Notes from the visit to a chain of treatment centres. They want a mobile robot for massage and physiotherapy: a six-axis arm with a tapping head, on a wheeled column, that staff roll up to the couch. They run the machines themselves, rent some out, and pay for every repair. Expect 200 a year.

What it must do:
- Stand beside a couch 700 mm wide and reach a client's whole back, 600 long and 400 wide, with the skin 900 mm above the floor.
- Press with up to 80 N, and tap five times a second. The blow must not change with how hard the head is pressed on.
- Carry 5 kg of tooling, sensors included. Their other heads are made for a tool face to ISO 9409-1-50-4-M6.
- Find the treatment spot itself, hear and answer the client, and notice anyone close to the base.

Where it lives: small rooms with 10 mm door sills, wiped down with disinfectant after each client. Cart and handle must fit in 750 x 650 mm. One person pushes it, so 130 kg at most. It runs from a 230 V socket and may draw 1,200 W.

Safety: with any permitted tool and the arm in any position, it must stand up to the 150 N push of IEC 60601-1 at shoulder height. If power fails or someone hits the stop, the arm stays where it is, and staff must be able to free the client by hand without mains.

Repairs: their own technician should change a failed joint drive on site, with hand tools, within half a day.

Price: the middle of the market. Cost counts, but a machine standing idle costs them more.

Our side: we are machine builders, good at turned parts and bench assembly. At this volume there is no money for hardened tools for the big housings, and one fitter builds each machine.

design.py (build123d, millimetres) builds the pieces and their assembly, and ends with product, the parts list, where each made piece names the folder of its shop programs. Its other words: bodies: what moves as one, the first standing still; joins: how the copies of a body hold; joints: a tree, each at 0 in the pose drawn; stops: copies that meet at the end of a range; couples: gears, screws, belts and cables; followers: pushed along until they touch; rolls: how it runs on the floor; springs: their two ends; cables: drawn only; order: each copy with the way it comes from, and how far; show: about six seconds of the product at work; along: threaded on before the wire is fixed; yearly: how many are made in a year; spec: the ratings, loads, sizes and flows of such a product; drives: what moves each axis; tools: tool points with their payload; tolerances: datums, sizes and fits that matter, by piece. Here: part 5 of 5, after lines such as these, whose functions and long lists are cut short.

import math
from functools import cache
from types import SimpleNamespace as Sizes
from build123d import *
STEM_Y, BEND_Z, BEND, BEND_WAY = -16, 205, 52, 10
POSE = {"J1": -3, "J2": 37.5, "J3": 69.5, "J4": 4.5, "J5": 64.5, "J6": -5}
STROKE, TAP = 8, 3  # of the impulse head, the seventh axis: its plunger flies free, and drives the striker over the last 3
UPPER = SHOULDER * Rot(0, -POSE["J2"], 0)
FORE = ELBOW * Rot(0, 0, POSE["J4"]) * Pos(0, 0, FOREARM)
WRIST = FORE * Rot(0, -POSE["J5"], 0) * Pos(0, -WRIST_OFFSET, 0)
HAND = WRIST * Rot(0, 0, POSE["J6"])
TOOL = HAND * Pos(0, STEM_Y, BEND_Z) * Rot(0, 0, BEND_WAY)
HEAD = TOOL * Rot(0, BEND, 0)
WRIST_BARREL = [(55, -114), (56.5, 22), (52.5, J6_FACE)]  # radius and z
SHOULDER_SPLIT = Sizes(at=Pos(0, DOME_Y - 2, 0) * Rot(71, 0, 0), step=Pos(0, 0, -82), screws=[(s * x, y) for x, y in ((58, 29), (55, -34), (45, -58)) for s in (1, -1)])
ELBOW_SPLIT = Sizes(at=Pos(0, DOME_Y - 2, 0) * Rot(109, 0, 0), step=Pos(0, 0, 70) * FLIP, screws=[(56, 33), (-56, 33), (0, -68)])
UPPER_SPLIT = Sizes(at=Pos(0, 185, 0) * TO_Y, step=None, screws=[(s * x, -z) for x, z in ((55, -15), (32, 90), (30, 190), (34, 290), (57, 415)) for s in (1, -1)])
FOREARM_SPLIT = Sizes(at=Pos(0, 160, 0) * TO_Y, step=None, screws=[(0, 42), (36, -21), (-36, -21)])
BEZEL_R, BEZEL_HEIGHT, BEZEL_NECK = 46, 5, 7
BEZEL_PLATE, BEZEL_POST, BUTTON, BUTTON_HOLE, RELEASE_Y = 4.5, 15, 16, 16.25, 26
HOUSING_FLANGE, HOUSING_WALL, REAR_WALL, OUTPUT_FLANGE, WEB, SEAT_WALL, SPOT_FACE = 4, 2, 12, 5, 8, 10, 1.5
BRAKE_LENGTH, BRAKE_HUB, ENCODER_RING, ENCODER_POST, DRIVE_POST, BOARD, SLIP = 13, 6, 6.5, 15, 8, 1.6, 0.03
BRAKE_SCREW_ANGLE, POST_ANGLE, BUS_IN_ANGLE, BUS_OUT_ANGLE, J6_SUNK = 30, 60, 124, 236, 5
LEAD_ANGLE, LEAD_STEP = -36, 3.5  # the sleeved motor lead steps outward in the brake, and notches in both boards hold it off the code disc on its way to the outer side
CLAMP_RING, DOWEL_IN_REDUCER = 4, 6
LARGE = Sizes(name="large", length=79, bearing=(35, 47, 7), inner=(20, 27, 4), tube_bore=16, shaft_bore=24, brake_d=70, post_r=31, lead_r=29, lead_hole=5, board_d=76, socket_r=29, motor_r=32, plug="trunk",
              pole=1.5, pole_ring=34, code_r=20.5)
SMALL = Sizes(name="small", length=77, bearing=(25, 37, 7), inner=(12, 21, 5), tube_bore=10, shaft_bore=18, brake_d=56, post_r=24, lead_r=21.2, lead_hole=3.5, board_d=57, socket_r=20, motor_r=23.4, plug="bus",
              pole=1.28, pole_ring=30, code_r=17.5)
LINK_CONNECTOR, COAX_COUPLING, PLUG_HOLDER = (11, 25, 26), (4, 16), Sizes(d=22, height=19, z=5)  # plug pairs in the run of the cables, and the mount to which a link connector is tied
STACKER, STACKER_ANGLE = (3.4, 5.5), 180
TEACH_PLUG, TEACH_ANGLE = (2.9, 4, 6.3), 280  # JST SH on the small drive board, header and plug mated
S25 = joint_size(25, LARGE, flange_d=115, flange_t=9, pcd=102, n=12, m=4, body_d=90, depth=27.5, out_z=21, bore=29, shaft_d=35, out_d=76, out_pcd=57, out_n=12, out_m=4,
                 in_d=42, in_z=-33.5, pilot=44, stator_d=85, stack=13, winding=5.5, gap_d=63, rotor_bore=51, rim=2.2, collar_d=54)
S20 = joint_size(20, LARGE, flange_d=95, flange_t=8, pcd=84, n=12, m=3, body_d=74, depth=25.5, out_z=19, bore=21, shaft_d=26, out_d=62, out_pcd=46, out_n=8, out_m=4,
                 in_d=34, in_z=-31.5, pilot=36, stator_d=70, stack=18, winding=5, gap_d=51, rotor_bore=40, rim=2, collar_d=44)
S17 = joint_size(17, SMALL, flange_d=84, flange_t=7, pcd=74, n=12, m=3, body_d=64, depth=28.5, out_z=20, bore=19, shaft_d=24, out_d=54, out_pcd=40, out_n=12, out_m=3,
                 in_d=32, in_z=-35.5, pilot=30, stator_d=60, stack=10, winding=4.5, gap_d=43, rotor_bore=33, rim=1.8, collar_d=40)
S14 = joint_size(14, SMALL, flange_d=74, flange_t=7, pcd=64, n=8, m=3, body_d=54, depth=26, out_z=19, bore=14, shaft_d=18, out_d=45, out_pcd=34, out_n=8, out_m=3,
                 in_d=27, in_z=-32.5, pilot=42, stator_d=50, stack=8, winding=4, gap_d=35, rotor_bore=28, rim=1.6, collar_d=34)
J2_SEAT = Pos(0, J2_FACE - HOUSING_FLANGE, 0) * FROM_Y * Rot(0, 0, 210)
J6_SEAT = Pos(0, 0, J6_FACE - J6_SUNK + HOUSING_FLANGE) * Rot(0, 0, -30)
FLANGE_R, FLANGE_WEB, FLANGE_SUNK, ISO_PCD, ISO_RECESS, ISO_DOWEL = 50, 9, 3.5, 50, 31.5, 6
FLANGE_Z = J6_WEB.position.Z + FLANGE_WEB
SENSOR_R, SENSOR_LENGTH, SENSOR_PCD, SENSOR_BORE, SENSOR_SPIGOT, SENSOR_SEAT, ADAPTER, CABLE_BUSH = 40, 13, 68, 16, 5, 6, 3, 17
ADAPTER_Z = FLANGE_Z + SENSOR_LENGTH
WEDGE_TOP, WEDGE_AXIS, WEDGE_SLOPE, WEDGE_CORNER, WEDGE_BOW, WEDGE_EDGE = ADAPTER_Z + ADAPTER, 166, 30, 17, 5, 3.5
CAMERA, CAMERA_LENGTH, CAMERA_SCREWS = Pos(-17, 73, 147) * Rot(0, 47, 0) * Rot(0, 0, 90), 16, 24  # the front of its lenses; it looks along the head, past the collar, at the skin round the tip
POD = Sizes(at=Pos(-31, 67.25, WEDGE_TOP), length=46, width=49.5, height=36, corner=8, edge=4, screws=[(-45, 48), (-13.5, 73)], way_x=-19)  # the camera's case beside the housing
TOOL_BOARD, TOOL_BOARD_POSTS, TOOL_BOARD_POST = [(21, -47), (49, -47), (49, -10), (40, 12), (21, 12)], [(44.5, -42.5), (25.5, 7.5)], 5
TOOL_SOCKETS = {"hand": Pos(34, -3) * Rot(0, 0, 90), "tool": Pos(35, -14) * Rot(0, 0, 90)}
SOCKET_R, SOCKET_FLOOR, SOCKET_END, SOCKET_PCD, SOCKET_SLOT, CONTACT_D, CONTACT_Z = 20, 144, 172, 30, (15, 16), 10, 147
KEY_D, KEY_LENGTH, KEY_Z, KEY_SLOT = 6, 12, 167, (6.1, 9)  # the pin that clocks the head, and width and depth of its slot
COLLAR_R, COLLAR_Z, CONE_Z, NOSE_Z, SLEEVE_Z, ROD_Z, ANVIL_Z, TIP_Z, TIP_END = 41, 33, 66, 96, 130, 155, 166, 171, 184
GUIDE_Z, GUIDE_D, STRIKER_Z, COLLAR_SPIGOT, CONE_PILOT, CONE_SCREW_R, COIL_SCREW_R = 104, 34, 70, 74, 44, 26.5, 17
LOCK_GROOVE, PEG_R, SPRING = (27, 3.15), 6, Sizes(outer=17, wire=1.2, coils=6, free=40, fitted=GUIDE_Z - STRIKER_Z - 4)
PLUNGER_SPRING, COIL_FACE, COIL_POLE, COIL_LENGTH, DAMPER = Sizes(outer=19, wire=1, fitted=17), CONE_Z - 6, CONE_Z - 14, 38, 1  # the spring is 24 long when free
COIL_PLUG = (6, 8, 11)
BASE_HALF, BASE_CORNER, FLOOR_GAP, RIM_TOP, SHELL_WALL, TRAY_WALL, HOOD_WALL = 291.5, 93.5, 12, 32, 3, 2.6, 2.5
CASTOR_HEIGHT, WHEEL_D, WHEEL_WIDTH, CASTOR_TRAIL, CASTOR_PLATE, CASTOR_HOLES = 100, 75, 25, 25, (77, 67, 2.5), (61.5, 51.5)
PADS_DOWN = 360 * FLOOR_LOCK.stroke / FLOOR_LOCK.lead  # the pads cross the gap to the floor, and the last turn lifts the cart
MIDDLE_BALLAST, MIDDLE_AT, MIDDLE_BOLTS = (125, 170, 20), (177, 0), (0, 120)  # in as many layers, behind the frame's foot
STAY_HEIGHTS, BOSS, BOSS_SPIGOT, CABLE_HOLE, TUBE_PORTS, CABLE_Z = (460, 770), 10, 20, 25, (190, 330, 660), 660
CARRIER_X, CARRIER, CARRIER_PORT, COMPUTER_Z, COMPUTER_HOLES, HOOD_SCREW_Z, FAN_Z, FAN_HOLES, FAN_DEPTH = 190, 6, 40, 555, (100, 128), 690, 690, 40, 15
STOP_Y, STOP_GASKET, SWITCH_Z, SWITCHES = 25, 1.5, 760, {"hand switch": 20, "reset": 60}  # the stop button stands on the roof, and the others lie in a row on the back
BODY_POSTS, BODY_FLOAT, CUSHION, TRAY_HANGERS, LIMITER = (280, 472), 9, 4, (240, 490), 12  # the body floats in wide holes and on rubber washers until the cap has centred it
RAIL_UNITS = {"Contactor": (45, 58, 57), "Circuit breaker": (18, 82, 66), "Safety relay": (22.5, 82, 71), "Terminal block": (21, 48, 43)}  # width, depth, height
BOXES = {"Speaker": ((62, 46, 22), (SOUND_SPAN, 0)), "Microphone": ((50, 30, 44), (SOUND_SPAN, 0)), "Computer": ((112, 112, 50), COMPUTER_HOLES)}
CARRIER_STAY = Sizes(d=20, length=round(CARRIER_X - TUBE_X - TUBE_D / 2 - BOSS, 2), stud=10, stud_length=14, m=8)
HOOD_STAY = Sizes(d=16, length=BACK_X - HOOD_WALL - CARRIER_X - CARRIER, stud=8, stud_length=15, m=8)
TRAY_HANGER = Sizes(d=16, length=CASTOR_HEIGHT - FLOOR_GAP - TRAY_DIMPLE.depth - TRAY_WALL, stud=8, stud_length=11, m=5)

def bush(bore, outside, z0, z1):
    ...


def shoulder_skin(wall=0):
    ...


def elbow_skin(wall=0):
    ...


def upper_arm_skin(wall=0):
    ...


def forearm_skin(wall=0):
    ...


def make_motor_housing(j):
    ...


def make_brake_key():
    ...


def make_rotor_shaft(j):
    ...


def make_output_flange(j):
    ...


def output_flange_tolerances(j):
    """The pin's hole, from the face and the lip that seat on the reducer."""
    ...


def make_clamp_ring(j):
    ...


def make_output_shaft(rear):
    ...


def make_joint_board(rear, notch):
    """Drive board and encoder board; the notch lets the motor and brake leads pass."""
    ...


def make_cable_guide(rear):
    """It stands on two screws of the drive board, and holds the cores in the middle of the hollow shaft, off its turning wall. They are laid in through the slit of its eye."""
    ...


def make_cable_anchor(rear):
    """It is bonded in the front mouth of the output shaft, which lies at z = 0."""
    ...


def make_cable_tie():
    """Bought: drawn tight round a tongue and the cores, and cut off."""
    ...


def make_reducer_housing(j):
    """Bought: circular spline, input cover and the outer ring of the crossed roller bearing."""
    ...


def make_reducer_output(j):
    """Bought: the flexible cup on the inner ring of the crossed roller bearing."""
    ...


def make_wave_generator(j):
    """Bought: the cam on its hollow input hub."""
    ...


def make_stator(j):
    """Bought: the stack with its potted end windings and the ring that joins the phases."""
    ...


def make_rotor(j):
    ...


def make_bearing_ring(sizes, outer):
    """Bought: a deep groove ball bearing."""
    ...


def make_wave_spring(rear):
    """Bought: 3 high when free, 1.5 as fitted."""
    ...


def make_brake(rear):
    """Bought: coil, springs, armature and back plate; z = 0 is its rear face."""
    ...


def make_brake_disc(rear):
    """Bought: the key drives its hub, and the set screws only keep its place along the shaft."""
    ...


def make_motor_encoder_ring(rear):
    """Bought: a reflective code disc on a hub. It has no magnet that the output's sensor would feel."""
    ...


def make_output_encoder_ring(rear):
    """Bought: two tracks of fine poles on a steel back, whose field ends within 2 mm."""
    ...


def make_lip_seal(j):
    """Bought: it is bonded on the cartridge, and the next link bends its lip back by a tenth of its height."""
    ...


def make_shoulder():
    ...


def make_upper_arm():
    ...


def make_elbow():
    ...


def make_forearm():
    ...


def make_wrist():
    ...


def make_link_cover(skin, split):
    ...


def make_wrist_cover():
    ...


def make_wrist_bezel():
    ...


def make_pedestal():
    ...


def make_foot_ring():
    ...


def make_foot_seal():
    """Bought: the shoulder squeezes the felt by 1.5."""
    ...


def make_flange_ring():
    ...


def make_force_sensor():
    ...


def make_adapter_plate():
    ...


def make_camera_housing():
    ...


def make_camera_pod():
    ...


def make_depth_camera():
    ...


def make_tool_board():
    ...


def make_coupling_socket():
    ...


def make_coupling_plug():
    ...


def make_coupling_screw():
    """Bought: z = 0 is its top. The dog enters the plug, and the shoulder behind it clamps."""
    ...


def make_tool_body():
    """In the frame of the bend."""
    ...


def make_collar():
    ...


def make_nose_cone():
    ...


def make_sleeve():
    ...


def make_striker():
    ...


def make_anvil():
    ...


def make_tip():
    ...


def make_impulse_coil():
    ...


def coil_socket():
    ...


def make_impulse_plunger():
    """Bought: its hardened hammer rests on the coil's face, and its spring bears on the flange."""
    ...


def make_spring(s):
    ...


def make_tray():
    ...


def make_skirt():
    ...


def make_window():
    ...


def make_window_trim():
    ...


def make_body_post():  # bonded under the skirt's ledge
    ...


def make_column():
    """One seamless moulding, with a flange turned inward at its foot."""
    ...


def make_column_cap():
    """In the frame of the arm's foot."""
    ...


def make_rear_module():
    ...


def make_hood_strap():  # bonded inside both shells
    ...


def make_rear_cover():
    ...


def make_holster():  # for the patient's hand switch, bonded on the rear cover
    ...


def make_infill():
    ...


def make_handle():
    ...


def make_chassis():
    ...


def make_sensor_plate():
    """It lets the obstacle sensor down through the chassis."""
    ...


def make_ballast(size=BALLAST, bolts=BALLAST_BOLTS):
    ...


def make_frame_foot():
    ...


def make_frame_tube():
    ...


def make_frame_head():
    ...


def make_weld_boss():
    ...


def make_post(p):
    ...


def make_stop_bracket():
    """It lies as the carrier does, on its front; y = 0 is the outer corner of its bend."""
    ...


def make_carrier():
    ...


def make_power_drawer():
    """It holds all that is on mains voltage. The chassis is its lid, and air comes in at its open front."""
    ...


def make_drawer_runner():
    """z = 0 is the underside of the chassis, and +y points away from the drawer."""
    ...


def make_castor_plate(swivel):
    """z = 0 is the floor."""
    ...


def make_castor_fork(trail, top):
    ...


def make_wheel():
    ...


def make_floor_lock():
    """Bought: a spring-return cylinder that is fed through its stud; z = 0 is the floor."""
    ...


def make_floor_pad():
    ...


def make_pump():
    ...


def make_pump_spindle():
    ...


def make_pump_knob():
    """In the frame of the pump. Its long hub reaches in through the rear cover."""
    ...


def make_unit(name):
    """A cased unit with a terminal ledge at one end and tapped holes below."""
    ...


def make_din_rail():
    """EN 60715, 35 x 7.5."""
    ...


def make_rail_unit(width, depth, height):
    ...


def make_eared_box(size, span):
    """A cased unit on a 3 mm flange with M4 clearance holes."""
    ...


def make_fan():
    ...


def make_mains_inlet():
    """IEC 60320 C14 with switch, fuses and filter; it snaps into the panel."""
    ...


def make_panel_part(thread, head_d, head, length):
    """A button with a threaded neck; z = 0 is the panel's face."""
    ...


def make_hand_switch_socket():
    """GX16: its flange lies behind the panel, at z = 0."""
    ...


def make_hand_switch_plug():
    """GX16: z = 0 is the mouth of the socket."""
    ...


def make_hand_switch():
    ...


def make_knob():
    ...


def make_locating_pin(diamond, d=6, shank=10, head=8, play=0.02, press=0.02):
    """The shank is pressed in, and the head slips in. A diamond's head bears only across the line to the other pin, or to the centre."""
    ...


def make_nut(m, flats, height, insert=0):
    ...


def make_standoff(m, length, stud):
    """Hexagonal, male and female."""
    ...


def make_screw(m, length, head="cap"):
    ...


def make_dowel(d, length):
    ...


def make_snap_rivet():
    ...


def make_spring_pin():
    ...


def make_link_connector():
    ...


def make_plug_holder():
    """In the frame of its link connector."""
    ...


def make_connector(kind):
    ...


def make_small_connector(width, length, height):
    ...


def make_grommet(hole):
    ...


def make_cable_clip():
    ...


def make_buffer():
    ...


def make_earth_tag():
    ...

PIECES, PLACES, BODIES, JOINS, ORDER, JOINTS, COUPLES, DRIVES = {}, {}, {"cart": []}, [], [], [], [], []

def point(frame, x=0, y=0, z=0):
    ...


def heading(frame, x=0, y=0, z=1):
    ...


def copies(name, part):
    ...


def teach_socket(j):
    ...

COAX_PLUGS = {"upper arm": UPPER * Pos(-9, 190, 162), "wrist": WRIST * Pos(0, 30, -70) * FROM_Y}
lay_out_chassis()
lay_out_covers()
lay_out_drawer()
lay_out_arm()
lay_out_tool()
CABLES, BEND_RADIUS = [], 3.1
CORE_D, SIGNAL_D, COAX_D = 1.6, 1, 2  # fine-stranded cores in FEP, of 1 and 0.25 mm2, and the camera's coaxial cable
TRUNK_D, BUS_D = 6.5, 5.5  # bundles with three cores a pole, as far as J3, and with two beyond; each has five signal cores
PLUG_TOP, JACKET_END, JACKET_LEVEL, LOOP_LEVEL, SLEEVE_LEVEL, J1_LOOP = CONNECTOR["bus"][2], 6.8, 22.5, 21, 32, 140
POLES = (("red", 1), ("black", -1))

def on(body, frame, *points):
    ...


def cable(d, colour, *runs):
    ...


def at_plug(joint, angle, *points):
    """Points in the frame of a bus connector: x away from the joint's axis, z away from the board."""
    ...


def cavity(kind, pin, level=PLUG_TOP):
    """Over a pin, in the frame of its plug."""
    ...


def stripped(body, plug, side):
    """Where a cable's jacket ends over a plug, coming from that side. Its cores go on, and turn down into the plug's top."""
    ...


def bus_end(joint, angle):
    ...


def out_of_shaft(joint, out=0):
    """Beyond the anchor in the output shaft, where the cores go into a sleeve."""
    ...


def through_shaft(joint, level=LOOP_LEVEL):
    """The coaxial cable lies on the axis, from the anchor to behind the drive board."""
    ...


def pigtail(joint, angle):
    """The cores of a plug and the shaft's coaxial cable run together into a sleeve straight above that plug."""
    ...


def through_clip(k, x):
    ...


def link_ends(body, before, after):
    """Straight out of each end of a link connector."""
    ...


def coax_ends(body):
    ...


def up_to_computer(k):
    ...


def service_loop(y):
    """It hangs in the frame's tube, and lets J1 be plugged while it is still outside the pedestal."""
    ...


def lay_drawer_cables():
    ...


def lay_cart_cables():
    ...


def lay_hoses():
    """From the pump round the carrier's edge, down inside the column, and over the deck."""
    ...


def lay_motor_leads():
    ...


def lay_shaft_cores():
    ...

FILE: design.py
def lay_arm_cables():
    board = WEDGE_TOP + TOOL_BOARD_POST + BOARD
    j2_back, j6_back, beside_j6 = J2_SEAT.position.Y - S25.drive_z, J6_SEAT.position.Z + S14.drive_z, 44.5
    bus, coil = [HAND * Pos(0, 0, board) * at for at in TOOL_SOCKETS.values()]
    # The bus: 48 V, CAN and the brakes' three lines, from board to board. In shoulder, elbow, forearm and wrist the coaxial cable lies in its sleeve.
    shoulder, elbow, fore = link_ends("shoulder", 20, 24), link_ends("elbow", 18, 19), link_ends("forearm", 25, 17.5)
    cable(TRUNK_D, "orange", shoulder[0], out_of_shaft("J1", 20), out_of_shaft("J1"))
    cable(TRUNK_D, "orange", shoulder[1], out_of_shaft("J2"))
    cable(TRUNK_D - 0.5, "orange", bus_end("J2", BUS_OUT_ANGLE), on("upper arm", UPPER, (1.5, j2_back + 15.5, 60)), through_clip(0, 1.2)[:1], through_clip(1, 1.2)[1:],
          on("upper arm", UPPER, (0, 212, 335)), bus_end("J3", BUS_IN_ANGLE))
    cable(BUS_D, "orange", elbow[1], out_of_shaft("J3"))
    cable(BUS_D, "orange", elbow[0], out_of_shaft("J4", 20), out_of_shaft("J4"))
    cable(BUS_D, "orange", fore[0], on("forearm", FORE, (0, 120, -30), (-42, 108, 0), (0, 92, 44), (44, 75, 5), (22, 58, -50)), pigtail("J4", BUS_OUT_ANGLE)[::-1])  # each with a service loop in the barrel
    cable(BUS_D, "orange", fore[1], on("forearm", FORE, (0, 120, 38.5), (36, 116, 12), (20, 110, -34), (-26, 102, -34), (-40, 96, 10), (-6, 88, 22)), pigtail("J5", BUS_IN_ANGLE)[::-1])
    cable(BUS_D, "orange", out_of_shaft("J5"), on("wrist", WRIST, (0, beside_j6, 0), (0, beside_j6, j6_back - JACKET_LEVEL)), bus_end("J6", BUS_IN_ANGLE))
    cable(4, "orange", out_of_shaft("J6"), on("hand", HAND, (0, -1.5, WEDGE_TOP + 11), (17, 21, WEDGE_TOP + 13), (33, 20, board + JACKET_LEVEL)), stripped("hand", bus, 1))  # fused 48 V and CAN only
    # The camera's coaxial cable, where it runs alone
    upper, wrist = map(coax_ends, COAX_PLUGS)
    cable(COAX_D, "black", through_shaft("J1"), service_loop(27)[::-1], up_to_computer(0))
    cable(COAX_D, "black", through_shaft("J2"), on("upper arm", UPPER, (-14, j2_back + LOOP_LEVEL - 1, 45)), through_clip(0, -3), upper[0])
    cable(COAX_D, "black", upper[1], through_clip(1, -3), on("upper arm", UPPER, (-14, 212, 330), (-14, 226, 370)), through_shaft("J3")[::-1])
    cable(COAX_D, "black", out_of_shaft("J5"), on("wrist", WRIST, (0, beside_j6, 0), (0, beside_j6, -70)), wrist[0][1:])
    cable(COAX_D, "black", wrist[1][:1], through_shaft("J6", j6_back + 70)[::-1], on("hand", HAND, (-3, 3, WEDGE_TOP + 2), (-3, 14, WEDGE_TOP + 2), (POD.way_x, 34, WEDGE_TOP + 2), (POD.way_x, 54, WEDGE_TOP + 2), (-36, 60, WEDGE_TOP + 6)),
          on("hand", HAND * CAMERA, (0, 0, -CAMERA_LENGTH - 10), (0, 0, -CAMERA_LENGTH)))
    button = WRIST_BARREL[0][1] - BEZEL_NECK - BEZEL_HEIGHT + 26
    for (colour, s), pin in zip(POLES, (8, 9)):  # teach button and brake release, each with a loop that lets the bezel be lifted
        cable(0.8, colour, on("wrist", WRIST, (0, s, button), (0, s, button + 8 + s), (-20, 12, button + 8 + s), (5, 28, button + 10 + s), (25, 0, button + 20 + s)),
              on("wrist", WRIST * J6_SEAT * teach_socket(S14), (0, s / 2, 32), (0, s / 2, TEACH_PLUG[2])))
        cable(SIGNAL_D, colour, on("wrist", WRIST, (s, -RELEASE_Y, button), (s, -RELEASE_Y, button + 8 + s), (22, -10, button + 12 + s), (8, 18, button + 18 + s), (-22, 12, button + 20 + s)),
              at_plug("J6", BUS_OUT_ANGLE, cavity("bus", pin, 38), cavity("bus", pin)))
    cable(1.5, "grey", on("hand", HAND, (SENSOR_BORE / 2, 0, ADAPTER_Z - 8), (4, -1, ADAPTER_Z - 4), (4, -1, WEDGE_TOP + 4), (6, 9, WEDGE_TOP + 4), (21, 5, board + 12)), on("hand", coil, (1.5, 13, 23), (1.5, 3, 23), (1.5, 3, PLUG_TOP)))  # force sensor
    cable(2, "red", on("hand", coil, (-1.5, 0, PLUG_TOP), (-1.5, 0, 24.5)), on("hand", HAND, (22, 11, board + 22), (-3, 13, WEDGE_TOP + 10), (-2, STEM_Y, WEDGE_TOP + 9), (-2, STEM_Y, CONTACT_Z - 10)))  # two cores
    for colour, s in POLES:  # impulse coil, with a loop that lets the collar be drawn off and unplugged
        cable(1.5, colour, on("hand", TOOL, (2 * s, 0, CONTACT_Z + 10 - BEND_Z), (2 * s, 0, -7)), on("hand", HEAD, (4, 22, 1 + s), (20, 0, 13 + s), (2, -22, 4 + s)),
              on("hand", HEAD * coil_socket(), (s, 0, COIL_PLUG[2] + 8 - s), (s, 0, COIL_PLUG[2])))


lay_drawer_cables()
lay_cart_cables()
lay_hoses()
lay_motor_leads()
lay_shaft_cores()
lay_arm_cables()


if __name__ == "__main__":
    assembly = Compound(children=[
        *copies("Chassis", make_chassis()),  # Chassis
        *copies("Fixed castor fork", make_castor_plate(False)),  # Fixed castor fork
        *copies("Fixed castor wheel", make_wheel()),  # Fixed castor wheel
        *copies("Swivel castor plate", make_castor_plate(True)),  # Swivel castor plate
        *copies("Swivel castor fork", make_castor_fork(CASTOR_TRAIL, 83.9)),  # Swivel castor fork
        *copies("Swivel castor wheel", make_wheel()),  # Swivel castor wheel
        *copies("M8x12 cap screw", make_screw(8, 12, "cap")),  # M8x12 cap screw
        *copies("Floor lock", make_floor_lock()),  # Floor lock
        *copies("Floor pad", make_floor_pad()),  # Floor pad
        *copies("Counterweight", make_ballast()),  # Counterweight
        *copies("Middle counterweight", make_ballast(MIDDLE_BALLAST, MIDDLE_BOLTS)),  # Middle counterweight
        *copies("M8x70 cap screw", make_screw(8, 70, "cap")),  # M8x70 cap screw
        *copies("Drawer runner", make_drawer_runner()),  # Drawer runner
        *copies("M5x10 cap screw", make_screw(5, 10, "cap")),  # M5x10 cap screw
        *copies("Grommet 40", make_grommet(CARRIER_PORT)),  # Grommet 40
        *copies("Earth tag", make_earth_tag()),  # Earth tag
        *copies("Sensor plate", make_sensor_plate()),  # Sensor plate
        *copies("Obstacle sensor", make_unit("Obstacle sensor")),  # Obstacle sensor
        *copies("M4x6 button screw", make_screw(4, 6, "button")),  # M4x6 button screw
        *copies("Frame foot", make_frame_foot()),  # Frame foot
        *copies("Frame tube", make_frame_tube()),  # Frame tube
        *copies("Frame head", make_frame_head()),  # Frame head
        *copies("Weld boss", make_weld_boss()),  # Weld boss
        *copies("Round locating pin", make_locating_pin(diamond=False)),  # Round locating pin
        *copies("Diamond locating pin", make_locating_pin(diamond=True)),  # Diamond locating pin
        *copies("Grommet 25", make_grommet(CABLE_HOLE)),  # Grommet 25
        *copies("M10x20 cap screw", make_screw(10, 20, "cap")),  # M10x20 cap screw
        *copies("Speaker", make_eared_box(*BOXES["Speaker"])),  # Speaker
        *copies("M4x8 cap screw", make_screw(4, 8, "cap")),  # M4x8 cap screw
        *copies("Microphone", make_eared_box(*BOXES["Microphone"])),  # Microphone
        *copies("Skirt", make_skirt()),  # Skirt
        *copies("Window trim", make_window_trim()),  # Window trim
        *copies("Window", make_window()),  # Window
        *copies("Body post", make_body_post()),  # Body post
        *copies("M6 insert", bush(6, 7, -12, 0)),  # M6 insert
        *copies("Column", make_column()),  # Column
        *copies("M4 lock nut", make_nut(4, 7, 3.2, insert=1.8)),  # M4 lock nut
        *copies("M4x12 button screw", make_screw(4, 12, "button")),  # M4x12 button screw
        *copies("Cushion", bush(6, 20, 0, CUSHION)),  # Cushion
        *copies("Large washer", bush(6.4, 18, 0, 1.6)),  # Large washer
        *copies("M6x30 cap screw", make_screw(6, 30, "cap")),  # M6x30 cap screw
        *copies("Tray hanger", make_post(TRAY_HANGER)),  # Tray hanger
        *copies("Tray", make_tray()),  # Tray
        *copies("M5x10 button screw", make_screw(5, 10, "button")),  # M5x10 button screw
        *copies("Carrier stay", make_post(CARRIER_STAY)),  # Carrier stay
        *copies("Carrier", make_carrier()),  # Carrier
        *copies("Stop bracket", make_stop_bracket()),  # Stop bracket
        *copies("Hood stay", make_post(HOOD_STAY)),  # Hood stay
        *copies("M8 nut", make_nut(8, 13, 6.8)),  # M8 nut
        *copies("Computer", make_eared_box(*BOXES["Computer"])),  # Computer
        *copies("Pump", make_pump()),  # Pump
        *copies("Pump spindle", make_pump_spindle()),  # Pump spindle
        *copies("DIN rail", make_din_rail()),  # DIN rail
        *copies("M5x8 cap screw", make_screw(5, 8, "cap")),  # M5x8 cap screw
        *copies("Contactor", make_rail_unit(*RAIL_UNITS["Contactor"])),  # Contactor
        *copies("Circuit breaker", make_rail_unit(*RAIL_UNITS["Circuit breaker"])),  # Circuit breaker
        *copies("Terminal block", make_rail_unit(*RAIL_UNITS["Terminal block"])),  # Terminal block
        *copies("Safety relay", make_rail_unit(*RAIL_UNITS["Safety relay"])),  # Safety relay
        *copies("M8x16 button screw", make_screw(8, 16, "button")),  # M8x16 button screw
        *copies("Rear cover", make_rear_cover()),  # Rear cover
        *copies("Limiter", bush(8.4, LIMITER - 0.1, -HOOD_WALL, 0)),  # Limiter
        *copies("Hand switch socket", make_hand_switch_socket()),  # Hand switch socket
        *copies("M16 panel nut", make_nut(16, 19, 3)),  # M16 panel nut
        *copies("Push button", make_panel_part(BUTTON, 18, 2, 26)),  # Push button
        *copies("Release switch", make_panel_part(BUTTON, 18, 2, 26)),  # Release switch
        *copies("Fan", make_fan()),  # Fan
        *copies("M4x25 button screw", make_screw(4, 25, "button")),  # M4x25 button screw
        *copies("Holster", make_holster()),  # Holster
        *copies("Hood strap", make_hood_strap()),  # Hood strap
        *copies("Rear module", make_rear_module()),  # Rear module
        *copies("Panel gasket", bush(22, 30, 0, STOP_GASKET)),  # Panel gasket
        *copies("Stop button", make_panel_part(22, 40, 39, 47)),  # Stop button
        *copies("M22 panel nut", make_nut(22, 27, 6)),  # M22 panel nut
        *copies("Infill", make_infill()),  # Infill
        *copies("M8 washer", bush(8.4, 16, 0, 1.6)),  # M8 washer
        *copies("Handle", make_handle()),  # Handle
        *copies("M8x35 cap screw", make_screw(8, 35, "cap")),  # M8x35 cap screw
        *copies("Pump knob", make_pump_knob()),  # Pump knob
        *copies("Hand switch plug", make_hand_switch_plug()),  # Hand switch plug
        *copies("Hand switch", make_hand_switch()),  # Hand switch
        *copies("Power drawer", make_power_drawer()),  # Power drawer
        *copies("Mains inlet", make_mains_inlet()),  # Mains inlet
        *copies("Knob", make_knob()),  # Knob
        *copies("M5 nut", make_nut(5, 8, 4.7)),  # M5 nut
        *copies("48 V supply", make_unit("48 V supply")),  # 48 V supply
        *copies("12 V supply", make_unit("12 V supply")),  # 12 V supply
        *copies("M3x6 button screw", make_screw(3, 6, "button")),  # M3x6 button screw
        *copies("24 V supply", make_unit("24 V supply")),  # 24 V supply
        *copies("Brake chopper", make_unit("Brake chopper")),  # Brake chopper
        *copies("Battery", make_unit("Battery")),  # Battery
        *copies("M4x10 cap screw", make_screw(4, 10, "cap")),  # M4x10 cap screw
        *copies("Pedestal", make_pedestal()),  # Pedestal
        *copies("M8x20 cap screw", make_screw(8, 20, "cap")),  # M8x20 cap screw
        *copies("Column cap", make_column_cap()),  # Column cap
        *copies("Snap rivet", make_snap_rivet()),  # Snap rivet
        *copies("Size 25 reducer housing", make_reducer_housing(S25)),  # Size 25 reducer housing
        *copies("Size 25 flexspline", make_reducer_output(S25)),  # Size 25 flexspline
        *copies("Size 25 wave generator", make_wave_generator(S25)),  # Size 25 wave generator
        *copies("Size 25 rotor shaft", make_rotor_shaft(S25)),  # Size 25 rotor shaft
        *copies("Spring pin", make_spring_pin()),  # Spring pin
        *copies("Size 25 rotor", make_rotor(S25)),  # Size 25 rotor
        *copies("Size 25 output flange", make_output_flange(S25)),  # Size 25 output flange

        *copies("Large output shaft", make_output_shaft(LARGE)),  # Large output shaft
        *copies("Large cable anchor", make_cable_anchor(LARGE)),  # Large cable anchor
        *copies("Output pin", make_locating_pin(diamond=True, d=3, head=DOWEL_IN_REDUCER, press=0.005)),  # Output pin
        *copies("Hub pin", make_locating_pin(diamond=True, d=3, shank=OUTPUT_FLANGE, head=6, press=0.005)),  # Hub pin
        *copies("Large drive board", make_joint_board(LARGE, -LEAD_ANGLE)),  # Large drive board
        *copies("Trunk connector", make_connector("trunk")),  # Trunk connector
        *copies("Bus connector", make_connector("bus")),  # Bus connector
        *copies("Motor connector", make_connector("motor")),  # Motor connector
        *copies("Encoder connector", make_small_connector(*STACKER, DRIVE_POST)),  # Encoder connector
        *copies("Size 25 motor housing", make_motor_housing(S25)),  # Size 25 motor housing
        *copies("Large wave spring", make_wave_spring(LARGE)),  # Large wave spring
        *copies("Bearing 6807 outer ring", make_bearing_ring(LARGE.bearing, outer=True)),  # Bearing 6807 outer ring
        *copies("Bearing 6807 inner ring", make_bearing_ring(LARGE.bearing, outer=False)),  # Bearing 6807 inner ring
        *copies("Size 25 stator", make_stator(S25)),  # Size 25 stator
        *copies("Brake key", make_brake_key()),  # Brake key
        *copies("Large brake", make_brake(LARGE)),  # Large brake
        *copies("Large brake disc", make_brake_disc(LARGE)),  # Large brake disc
        *copies("M3x20 cap screw", make_screw(3, 20, "cap")),  # M3x20 cap screw
        *copies("M3x4 set screw", make_screw(3, 4, "set")),  # M3x4 set screw
        *copies("Bearing 6704 outer ring", make_bearing_ring(LARGE.inner, outer=True)),  # Bearing 6704 outer ring
        *copies("Bearing 6704 inner ring", make_bearing_ring(LARGE.inner, outer=False)),  # Bearing 6704 inner ring
        *copies("Large motor encoder ring", make_motor_encoder_ring(LARGE)),  # Large motor encoder ring
        *copies("M2x3 set screw", make_screw(2, 3, "set")),  # M2x3 set screw
        *copies("Large output encoder ring", make_output_encoder_ring(LARGE)),  # Large output encoder ring
        *copies("M3x15 standoff", make_standoff(3, 15, 6)),  # M3x15 standoff
        *copies("Large encoder board", make_joint_board(LARGE, LEAD_ANGLE)),  # Large encoder board
        *copies("M3x8 standoff", make_standoff(3, 8, 6)),  # M3x8 standoff
        *copies("Large cable guide", make_cable_guide(LARGE)),  # Large cable guide
        *copies("M3x12 cap screw", make_screw(3, 12, "cap")),  # M3x12 cap screw
        *copies("M3x6 cap screw", make_screw(3, 6, "cap")),  # M3x6 cap screw
        *copies("Cable tie", make_cable_tie()),  # Cable tie
        *copies("Foot ring", make_foot_ring()),  # Foot ring
        *copies("M4x25 cap screw", make_screw(4, 25, "cap")),  # M4x25 cap screw
        *copies("Foot seal", make_foot_seal()),  # Foot seal
        *copies("Shoulder", make_shoulder()),  # Shoulder
        *copies("Size 25 clamp ring", make_clamp_ring(S25)),  # Size 25 clamp ring
        *copies("M4x22 cap screw", make_screw(4, 22, "cap")),  # M4x22 cap screw
        *copies("Upper arm", make_upper_arm()),  # Upper arm
        *copies("Size 25 lip seal", make_lip_seal(S25)),  # Size 25 lip seal
        *copies("Size 20 reducer housing", make_reducer_housing(S20)),  # Size 20 reducer housing
        *copies("Size 20 flexspline", make_reducer_output(S20)),  # Size 20 flexspline
        *copies("Size 20 wave generator", make_wave_generator(S20)),  # Size 20 wave generator
        *copies("Size 20 rotor shaft", make_rotor_shaft(S20)),  # Size 20 rotor shaft
        *copies("Size 20 rotor", make_rotor(S20)),  # Size 20 rotor
        *copies("Size 20 output flange", make_output_flange(S20)),  # Size 20 output flange
        *copies("Size 20 motor housing", make_motor_housing(S20)),  # Size 20 motor housing
        *copies("Size 20 stator", make_stator(S20)),  # Size 20 stator
        *copies("Size 20 lip seal", make_lip_seal(S20)),  # Size 20 lip seal
        *copies("Elbow", make_elbow()),  # Elbow
        *copies("Size 20 clamp ring", make_clamp_ring(S20)),  # Size 20 clamp ring
        *copies("Forearm", make_forearm()),  # Forearm
        *copies("Size 17 reducer housing", make_reducer_housing(S17)),  # Size 17 reducer housing
        *copies("Size 17 flexspline", make_reducer_output(S17)),  # Size 17 flexspline
        *copies("Size 17 wave generator", make_wave_generator(S17)),  # Size 17 wave generator
        *copies("Size 17 rotor shaft", make_rotor_shaft(S17)),  # Size 17 rotor shaft
        *copies("Size 17 rotor", make_rotor(S17)),  # Size 17 rotor
        *copies("Size 17 output flange", make_output_flange(S17)),  # Size 17 output flange
        *copies("Small output shaft", make_output_shaft(SMALL)),  # Small output shaft
        *copies("Small cable anchor", make_cable_anchor(SMALL)),  # Small cable anchor
        *copies("Small drive board", make_joint_board(SMALL, -LEAD_ANGLE)),  # Small drive board
        *copies("Button connector", make_small_connector(*TEACH_PLUG)),  # Button connector
        *copies("Size 17 motor housing", make_motor_housing(S17)),  # Size 17 motor housing
        *copies("Small wave spring", make_wave_spring(SMALL)),  # Small wave spring
        *copies("Bearing 6805 outer ring", make_bearing_ring(SMALL.bearing, outer=True)),  # Bearing 6805 outer ring
        *copies("Bearing 6805 inner ring", make_bearing_ring(SMALL.bearing, outer=False)),  # Bearing 6805 inner ring
        *copies("Size 17 stator", make_stator(S17)),  # Size 17 stator
        *copies("Small brake", make_brake(SMALL)),  # Small brake
        *copies("Small brake disc", make_brake_disc(SMALL)),  # Small brake disc
        *copies("Bearing 6801 outer ring", make_bearing_ring(SMALL.inner, outer=True)),  # Bearing 6801 outer ring
        *copies("Bearing 6801 inner ring", make_bearing_ring(SMALL.inner, outer=False)),  # Bearing 6801 inner ring
        *copies("Small motor encoder ring", make_motor_encoder_ring(SMALL)),  # Small motor encoder ring
        *copies("Small output encoder ring", make_output_encoder_ring(SMALL)),  # Small output encoder ring
        *copies("Small encoder board", make_joint_board(SMALL, LEAD_ANGLE)),  # Small encoder board
        *copies("Small cable guide", make_cable_guide(SMALL)),  # Small cable guide
        *copies("Size 17 lip seal", make_lip_seal(S17)),  # Size 17 lip seal
        *copies("Size 14 reducer housing", make_reducer_housing(S14)),  # Size 14 reducer housing
        *copies("Size 14 flexspline", make_reducer_output(S14)),  # Size 14 flexspline
        *copies("Size 14 wave generator", make_wave_generator(S14)),  # Size 14 wave generator
        *copies("Size 14 rotor shaft", make_rotor_shaft(S14)),  # Size 14 rotor shaft
        *copies("Size 14 rotor", make_rotor(S14)),  # Size 14 rotor
        *copies("Size 14 output flange", make_output_flange(S14)),  # Size 14 output flange
        *copies("Size 14 motor housing", make_motor_housing(S14)),  # Size 14 motor housing
        *copies("Size 14 stator", make_stator(S14)),  # Size 14 stator
        *copies("M3x8 cap screw", make_screw(3, 8, "cap")),  # M3x8 cap screw
        *copies("Size 14 lip seal", make_lip_seal(S14)),  # Size 14 lip seal
        *copies("M3x16 cap screw", make_screw(3, 16, "cap")),  # M3x16 cap screw
        *copies("Wrist", make_wrist()),  # Wrist
        *copies("M4x80 standoff", make_standoff(4, 80, 6)),  # M4x80 standoff
        *copies("Wrist cover", make_wrist_cover()),  # Wrist cover
        *copies("M4x15 standoff", make_standoff(4, 15, 8)),  # M4x15 standoff
        *copies("Wrist bezel", make_wrist_bezel()),  # Wrist bezel
        *copies("M4x10 sunk screw", make_screw(4, 10, "sunk")),  # M4x10 sunk screw
        *copies("Plug holder", make_plug_holder()),  # Plug holder
        *copies("Link connector", make_link_connector()),  # Link connector
        *copies("Coax coupling", make_dowel(*COAX_COUPLING)),  # Coax coupling
        *copies("Cable clip", make_cable_clip()),  # Cable clip
        *copies("Shoulder cover", make_link_cover(shoulder_skin, SHOULDER_SPLIT)),  # Shoulder cover
        *copies("Upper arm cover", make_link_cover(upper_arm_skin, UPPER_SPLIT)),  # Upper arm cover
        *copies("Elbow cover", make_link_cover(elbow_skin, ELBOW_SPLIT)),  # Elbow cover
        *copies("Forearm cover", make_link_cover(forearm_skin, FOREARM_SPLIT)),  # Forearm cover
        *copies("Flange ring", make_flange_ring()),  # Flange ring
        *copies("Flange pin", make_locating_pin(diamond=True, d=ISO_DOWEL, shank=6, head=6, press=0.01)),  # Flange pin
        *copies("Force sensor", make_force_sensor()),  # Force sensor
        *copies("M6x14 cap screw", make_screw(6, 14, "cap")),  # M6x14 cap screw
        *copies("Adapter plate", make_adapter_plate()),  # Adapter plate
        *copies("Cable bush", bush(CABLE_BUSH - 2, CABLE_BUSH - 0.05, ADAPTER_Z, WEDGE_TOP)),  # Cable bush
        *copies("Coupling socket", make_coupling_socket()),  # Coupling socket
        *copies("Contact block", bush(0, CONTACT_D - 0.1, 0, 10)),  # Contact block
        *copies("M3x5 standoff", make_standoff(3, 5, 3)),  # M3x5 standoff
        *copies("Tool board", make_tool_board()),  # Tool board
        *copies("Hand connector", make_connector("hand")),  # Hand connector
        *copies("Tool connector", make_connector("tool")),  # Tool connector
        *copies("M3x5 cap screw", make_screw(3, 5, "cap")),  # M3x5 cap screw
        *copies("Camera pod", make_camera_pod()),  # Camera pod
        *copies("Depth camera", make_depth_camera()),  # Depth camera
        *copies("Camera housing", make_camera_housing()),  # Camera housing
        *copies("M3 insert", bush(3, 4, -6, 0)),  # M3 insert
        *copies("Collar", make_collar()),  # Collar
        *copies("Impulse coil", make_impulse_coil()),  # Impulse coil
        *copies("Impulse plunger", make_impulse_plunger()),  # Impulse plunger
        *copies("Plunger spring", make_spring(PLUNGER_SPRING)),  # Plunger spring
        *copies("Plunger damper", bush(8.4, 16.2, COIL_POLE - DAMPER, COIL_POLE)),  # Plunger damper
        *copies("Coil connector", make_small_connector(*COIL_PLUG)),  # Coil connector
        *copies("Buffer", make_buffer()),  # Buffer
        *copies("Nose cone", make_nose_cone()),  # Nose cone
        *copies("Striker", make_striker()),  # Striker
        *copies("Return spring", make_spring(SPRING)),  # Return spring
        *copies("Guide sleeve", make_sleeve()),  # Guide sleeve
        *copies("M3x10 cap screw", make_screw(3, 10, "cap")),  # M3x10 cap screw
        *copies("Anvil", make_anvil()),  # Anvil
        *copies("Tip", make_tip()),  # Tip
        *copies("Tool body", make_tool_body()),  # Tool body
        *copies("Coupling plug", make_coupling_plug()),  # Coupling plug
        *copies("6x12 dowel", make_dowel(KEY_D, KEY_LENGTH)),  # 6x12 dowel
        *copies("M3x8 sunk screw", make_screw(3, 8, "sunk")),  # M3x8 sunk screw
        *copies("Coupling screw", make_coupling_screw()),  # Coupling screw
    ])

product = {
    "name": "Mobile massage and physiotherapy robot",
    "yearly": 200,
    "pieces": PIECES,
    "bodies": BODIES,
    "joins": JOINS,
    "joints": JOINTS,
    "couples": COUPLES,
    "drives": DRIVES,  # stretched level with the head and 5 kg more, J2 holds 142 N m and J3 62
    "followers": [{"joint": "tap", "between": ["Striker-1", "Impulse plunger-1"], "toward": -1}],
    "stops": [{"joint": "stroke", "at": 0, "between": ["Impulse plunger-1", "Impulse coil-1"]}, {"joint": "stroke", "at": STROKE, "between": ["Impulse plunger-1", "Plunger damper-1"]},
              {"joint": "tap", "at": 0, "between": ["Striker-1", "Buffer-1"]}, {"joint": "tap", "at": TAP, "between": ["Striker-1", "Buffer-2"]}],
    "springs": [{"copy": "Return spring-1", "from": ["striker", point(HEAD, z=GUIDE_Z - SPRING.fitted)], "to": ["hand", point(HEAD, z=GUIDE_Z)]},
                {"copy": "Plunger spring-1", "from": ["plunger", point(HEAD, z=COIL_FACE - COIL_LENGTH - PLUNGER_SPRING.fitted)], "to": ["hand", point(HEAD, z=COIL_FACE - COIL_LENGTH)]}],
    "rolls": {"along": [1, 0, 0], "wheels": [[f"wheel {k + 1}", f"{'Fixed' if k < 2 else 'Swivel'} castor wheel-{k % 2 + 1}"] for k in range(4)]},
    "tools": [{"on": "Flange ring-1", "at": point(HAND, z=FLANGE_Z), "payload_kg": 5}],  # sensor, camera and head are 2 kg of these 5, and here come on top of them
    # Rails and what hangs on them
    #   230 V 6 A from the inlet, behind its switch and fuses: the three supplies, all in the drawer. Its earth goes to a stud of its own there, and from a second one to the chassis.
    #   48 V 21 A from the 48 V supply, through both contactors and the 20 A breaker, whose soft start charges the boards' capacitors; the brake chopper lies across it.
    #     It is the arm's bus, from drive board to drive board. The controller shares out 900 W at most; J2 alone takes 590 W at rated torque and full speed.
    #     As far as J3 it has three 1 mm2 cores and three pins a pole: 6.7 A each when the breaker trips. J4 to J6 have two, behind a 10 A fuse on J3's board: 5 A each.
    #     The hand has one, behind a 4 A fuse on J6's board. The 0 V of the three supplies and of the battery are bonded in the drawer, so the bus's GND returns all rails.
    #     Motors J1 to J3 (12.3, 12.3, 12 A; 18.3, 18.3, 14 A at peak torque): bridge of a large drive board. J4 to J6 (5.5, 3.4, 3.4 A; 12, 7.5, 7.5 A): bridge of a small one.
    #     Each by its three motor leads, on two pins (20 A) a phase. Impulse coil (3 A pulses): fuse and high-side switch of the tool board, so the contact block is dead between pulses.
    #     That fuse is a slow one of 1 A: it bears the pulses, and opens if the coil stays on.
    #   12 V 8.5 A from the 12 V supply: computer (3.3 A), both fans (0.1 A each), and the depth camera by its coaxial cable. CAN runs from the computer to J1, and on in the bus.
    #   12 V 0.6 A from the converter on each drive board and on the tool board: gate drivers, 3.3 V regulator, encoder board, and the force sensor (0.1 A) by its lead.
    #     Encoders: optical for the motor and magnetic for the output, through the encoder connector. Thermistor: by the motor connector. Teach button: by its plug on J6's drive board.
    #   24 V 3.2 A from the 24 V supply, through the fused terminal block: safety relay. Stop button, hand switch and the floor locks' end switch open its two channels,
    #     and the reset button closes it again if both contactors' mirror contacts have closed. Its instant output has the drives ramp down, and 0.3 s later the others open.
    #     Two hold the contactors. The third is the bus line SAFE (1.3 A, fused 2 A), which feeds all six brakes (0.21 A each, by a low-side switch and the brake leads)
    #     and enables the gate drivers: a stop ends torque and closes the brakes without any processor.
    #   24 V 3 Ah from the battery, with or without mains, through a 2 A fuse and a contactor's opening contact: the bus line RESCUE, which is live only while the 48 V is off.
    #     The hold-to-run release on the wrist passes it to the bus line FREE (1.3 A), which opens all six brakes and lays a resistor across the bus on each large drive board.
    #     The motors then brake as generators, so that the arm is lifted or swung off the patient by hand and cannot drop.
    #   5 V from the computer's USB ports: obstacle sensor, loudspeaker and microphones, each by its own cable. The operator starts a treatment from a tablet, by Wi-Fi.
    "cables": CABLES,
    "tolerances": {f"Size {j.size} output flange": output_flange_tolerances(j) for j in (S25, S20, S17)},
    "order": ORDER,
    "show": [{"move": {"floor locks": PADS_DOWN}, "seconds": 0.5},
             {"move": dict(zip(POSE, (-37, -21, 14, -3, 31, -35))), "seconds": 1.4}, {"move": dict(zip(POSE, (-32, -7, 9, -2, 22, -31))), "seconds": 0.7},
             *[step for angles in ((-21, -10, 12, -4, 19, -24), (-1, -8, 12, 0, 17, -5), (9, -5, 8, 5, 16, 6), (25, 6, -2, 18, 7, 27))
               for step in ({"move": dict(zip(POSE, angles)), "seconds": 0.5}, {"move": {"stroke": STROKE}, "seconds": 0.12}, {"move": {"stroke": 0}, "seconds": 0.12})],
             {"move": dict(zip(POSE, (28, -25, 0, 50, -15, 90))), "seconds": 1}, {"move": dict.fromkeys(POSE, 0), "seconds": 1.2}],
    "spec": {"grams": 125000, "volts": 230, "watts": 1200, "mates": [["Flange ring-1", "PCD 50"]],
             "loads": [{"on": "Tip-1", "newtons": 80, "way": heading(HEAD, z=-1), "at": point(HEAD, z=TIP_END)}]},
}
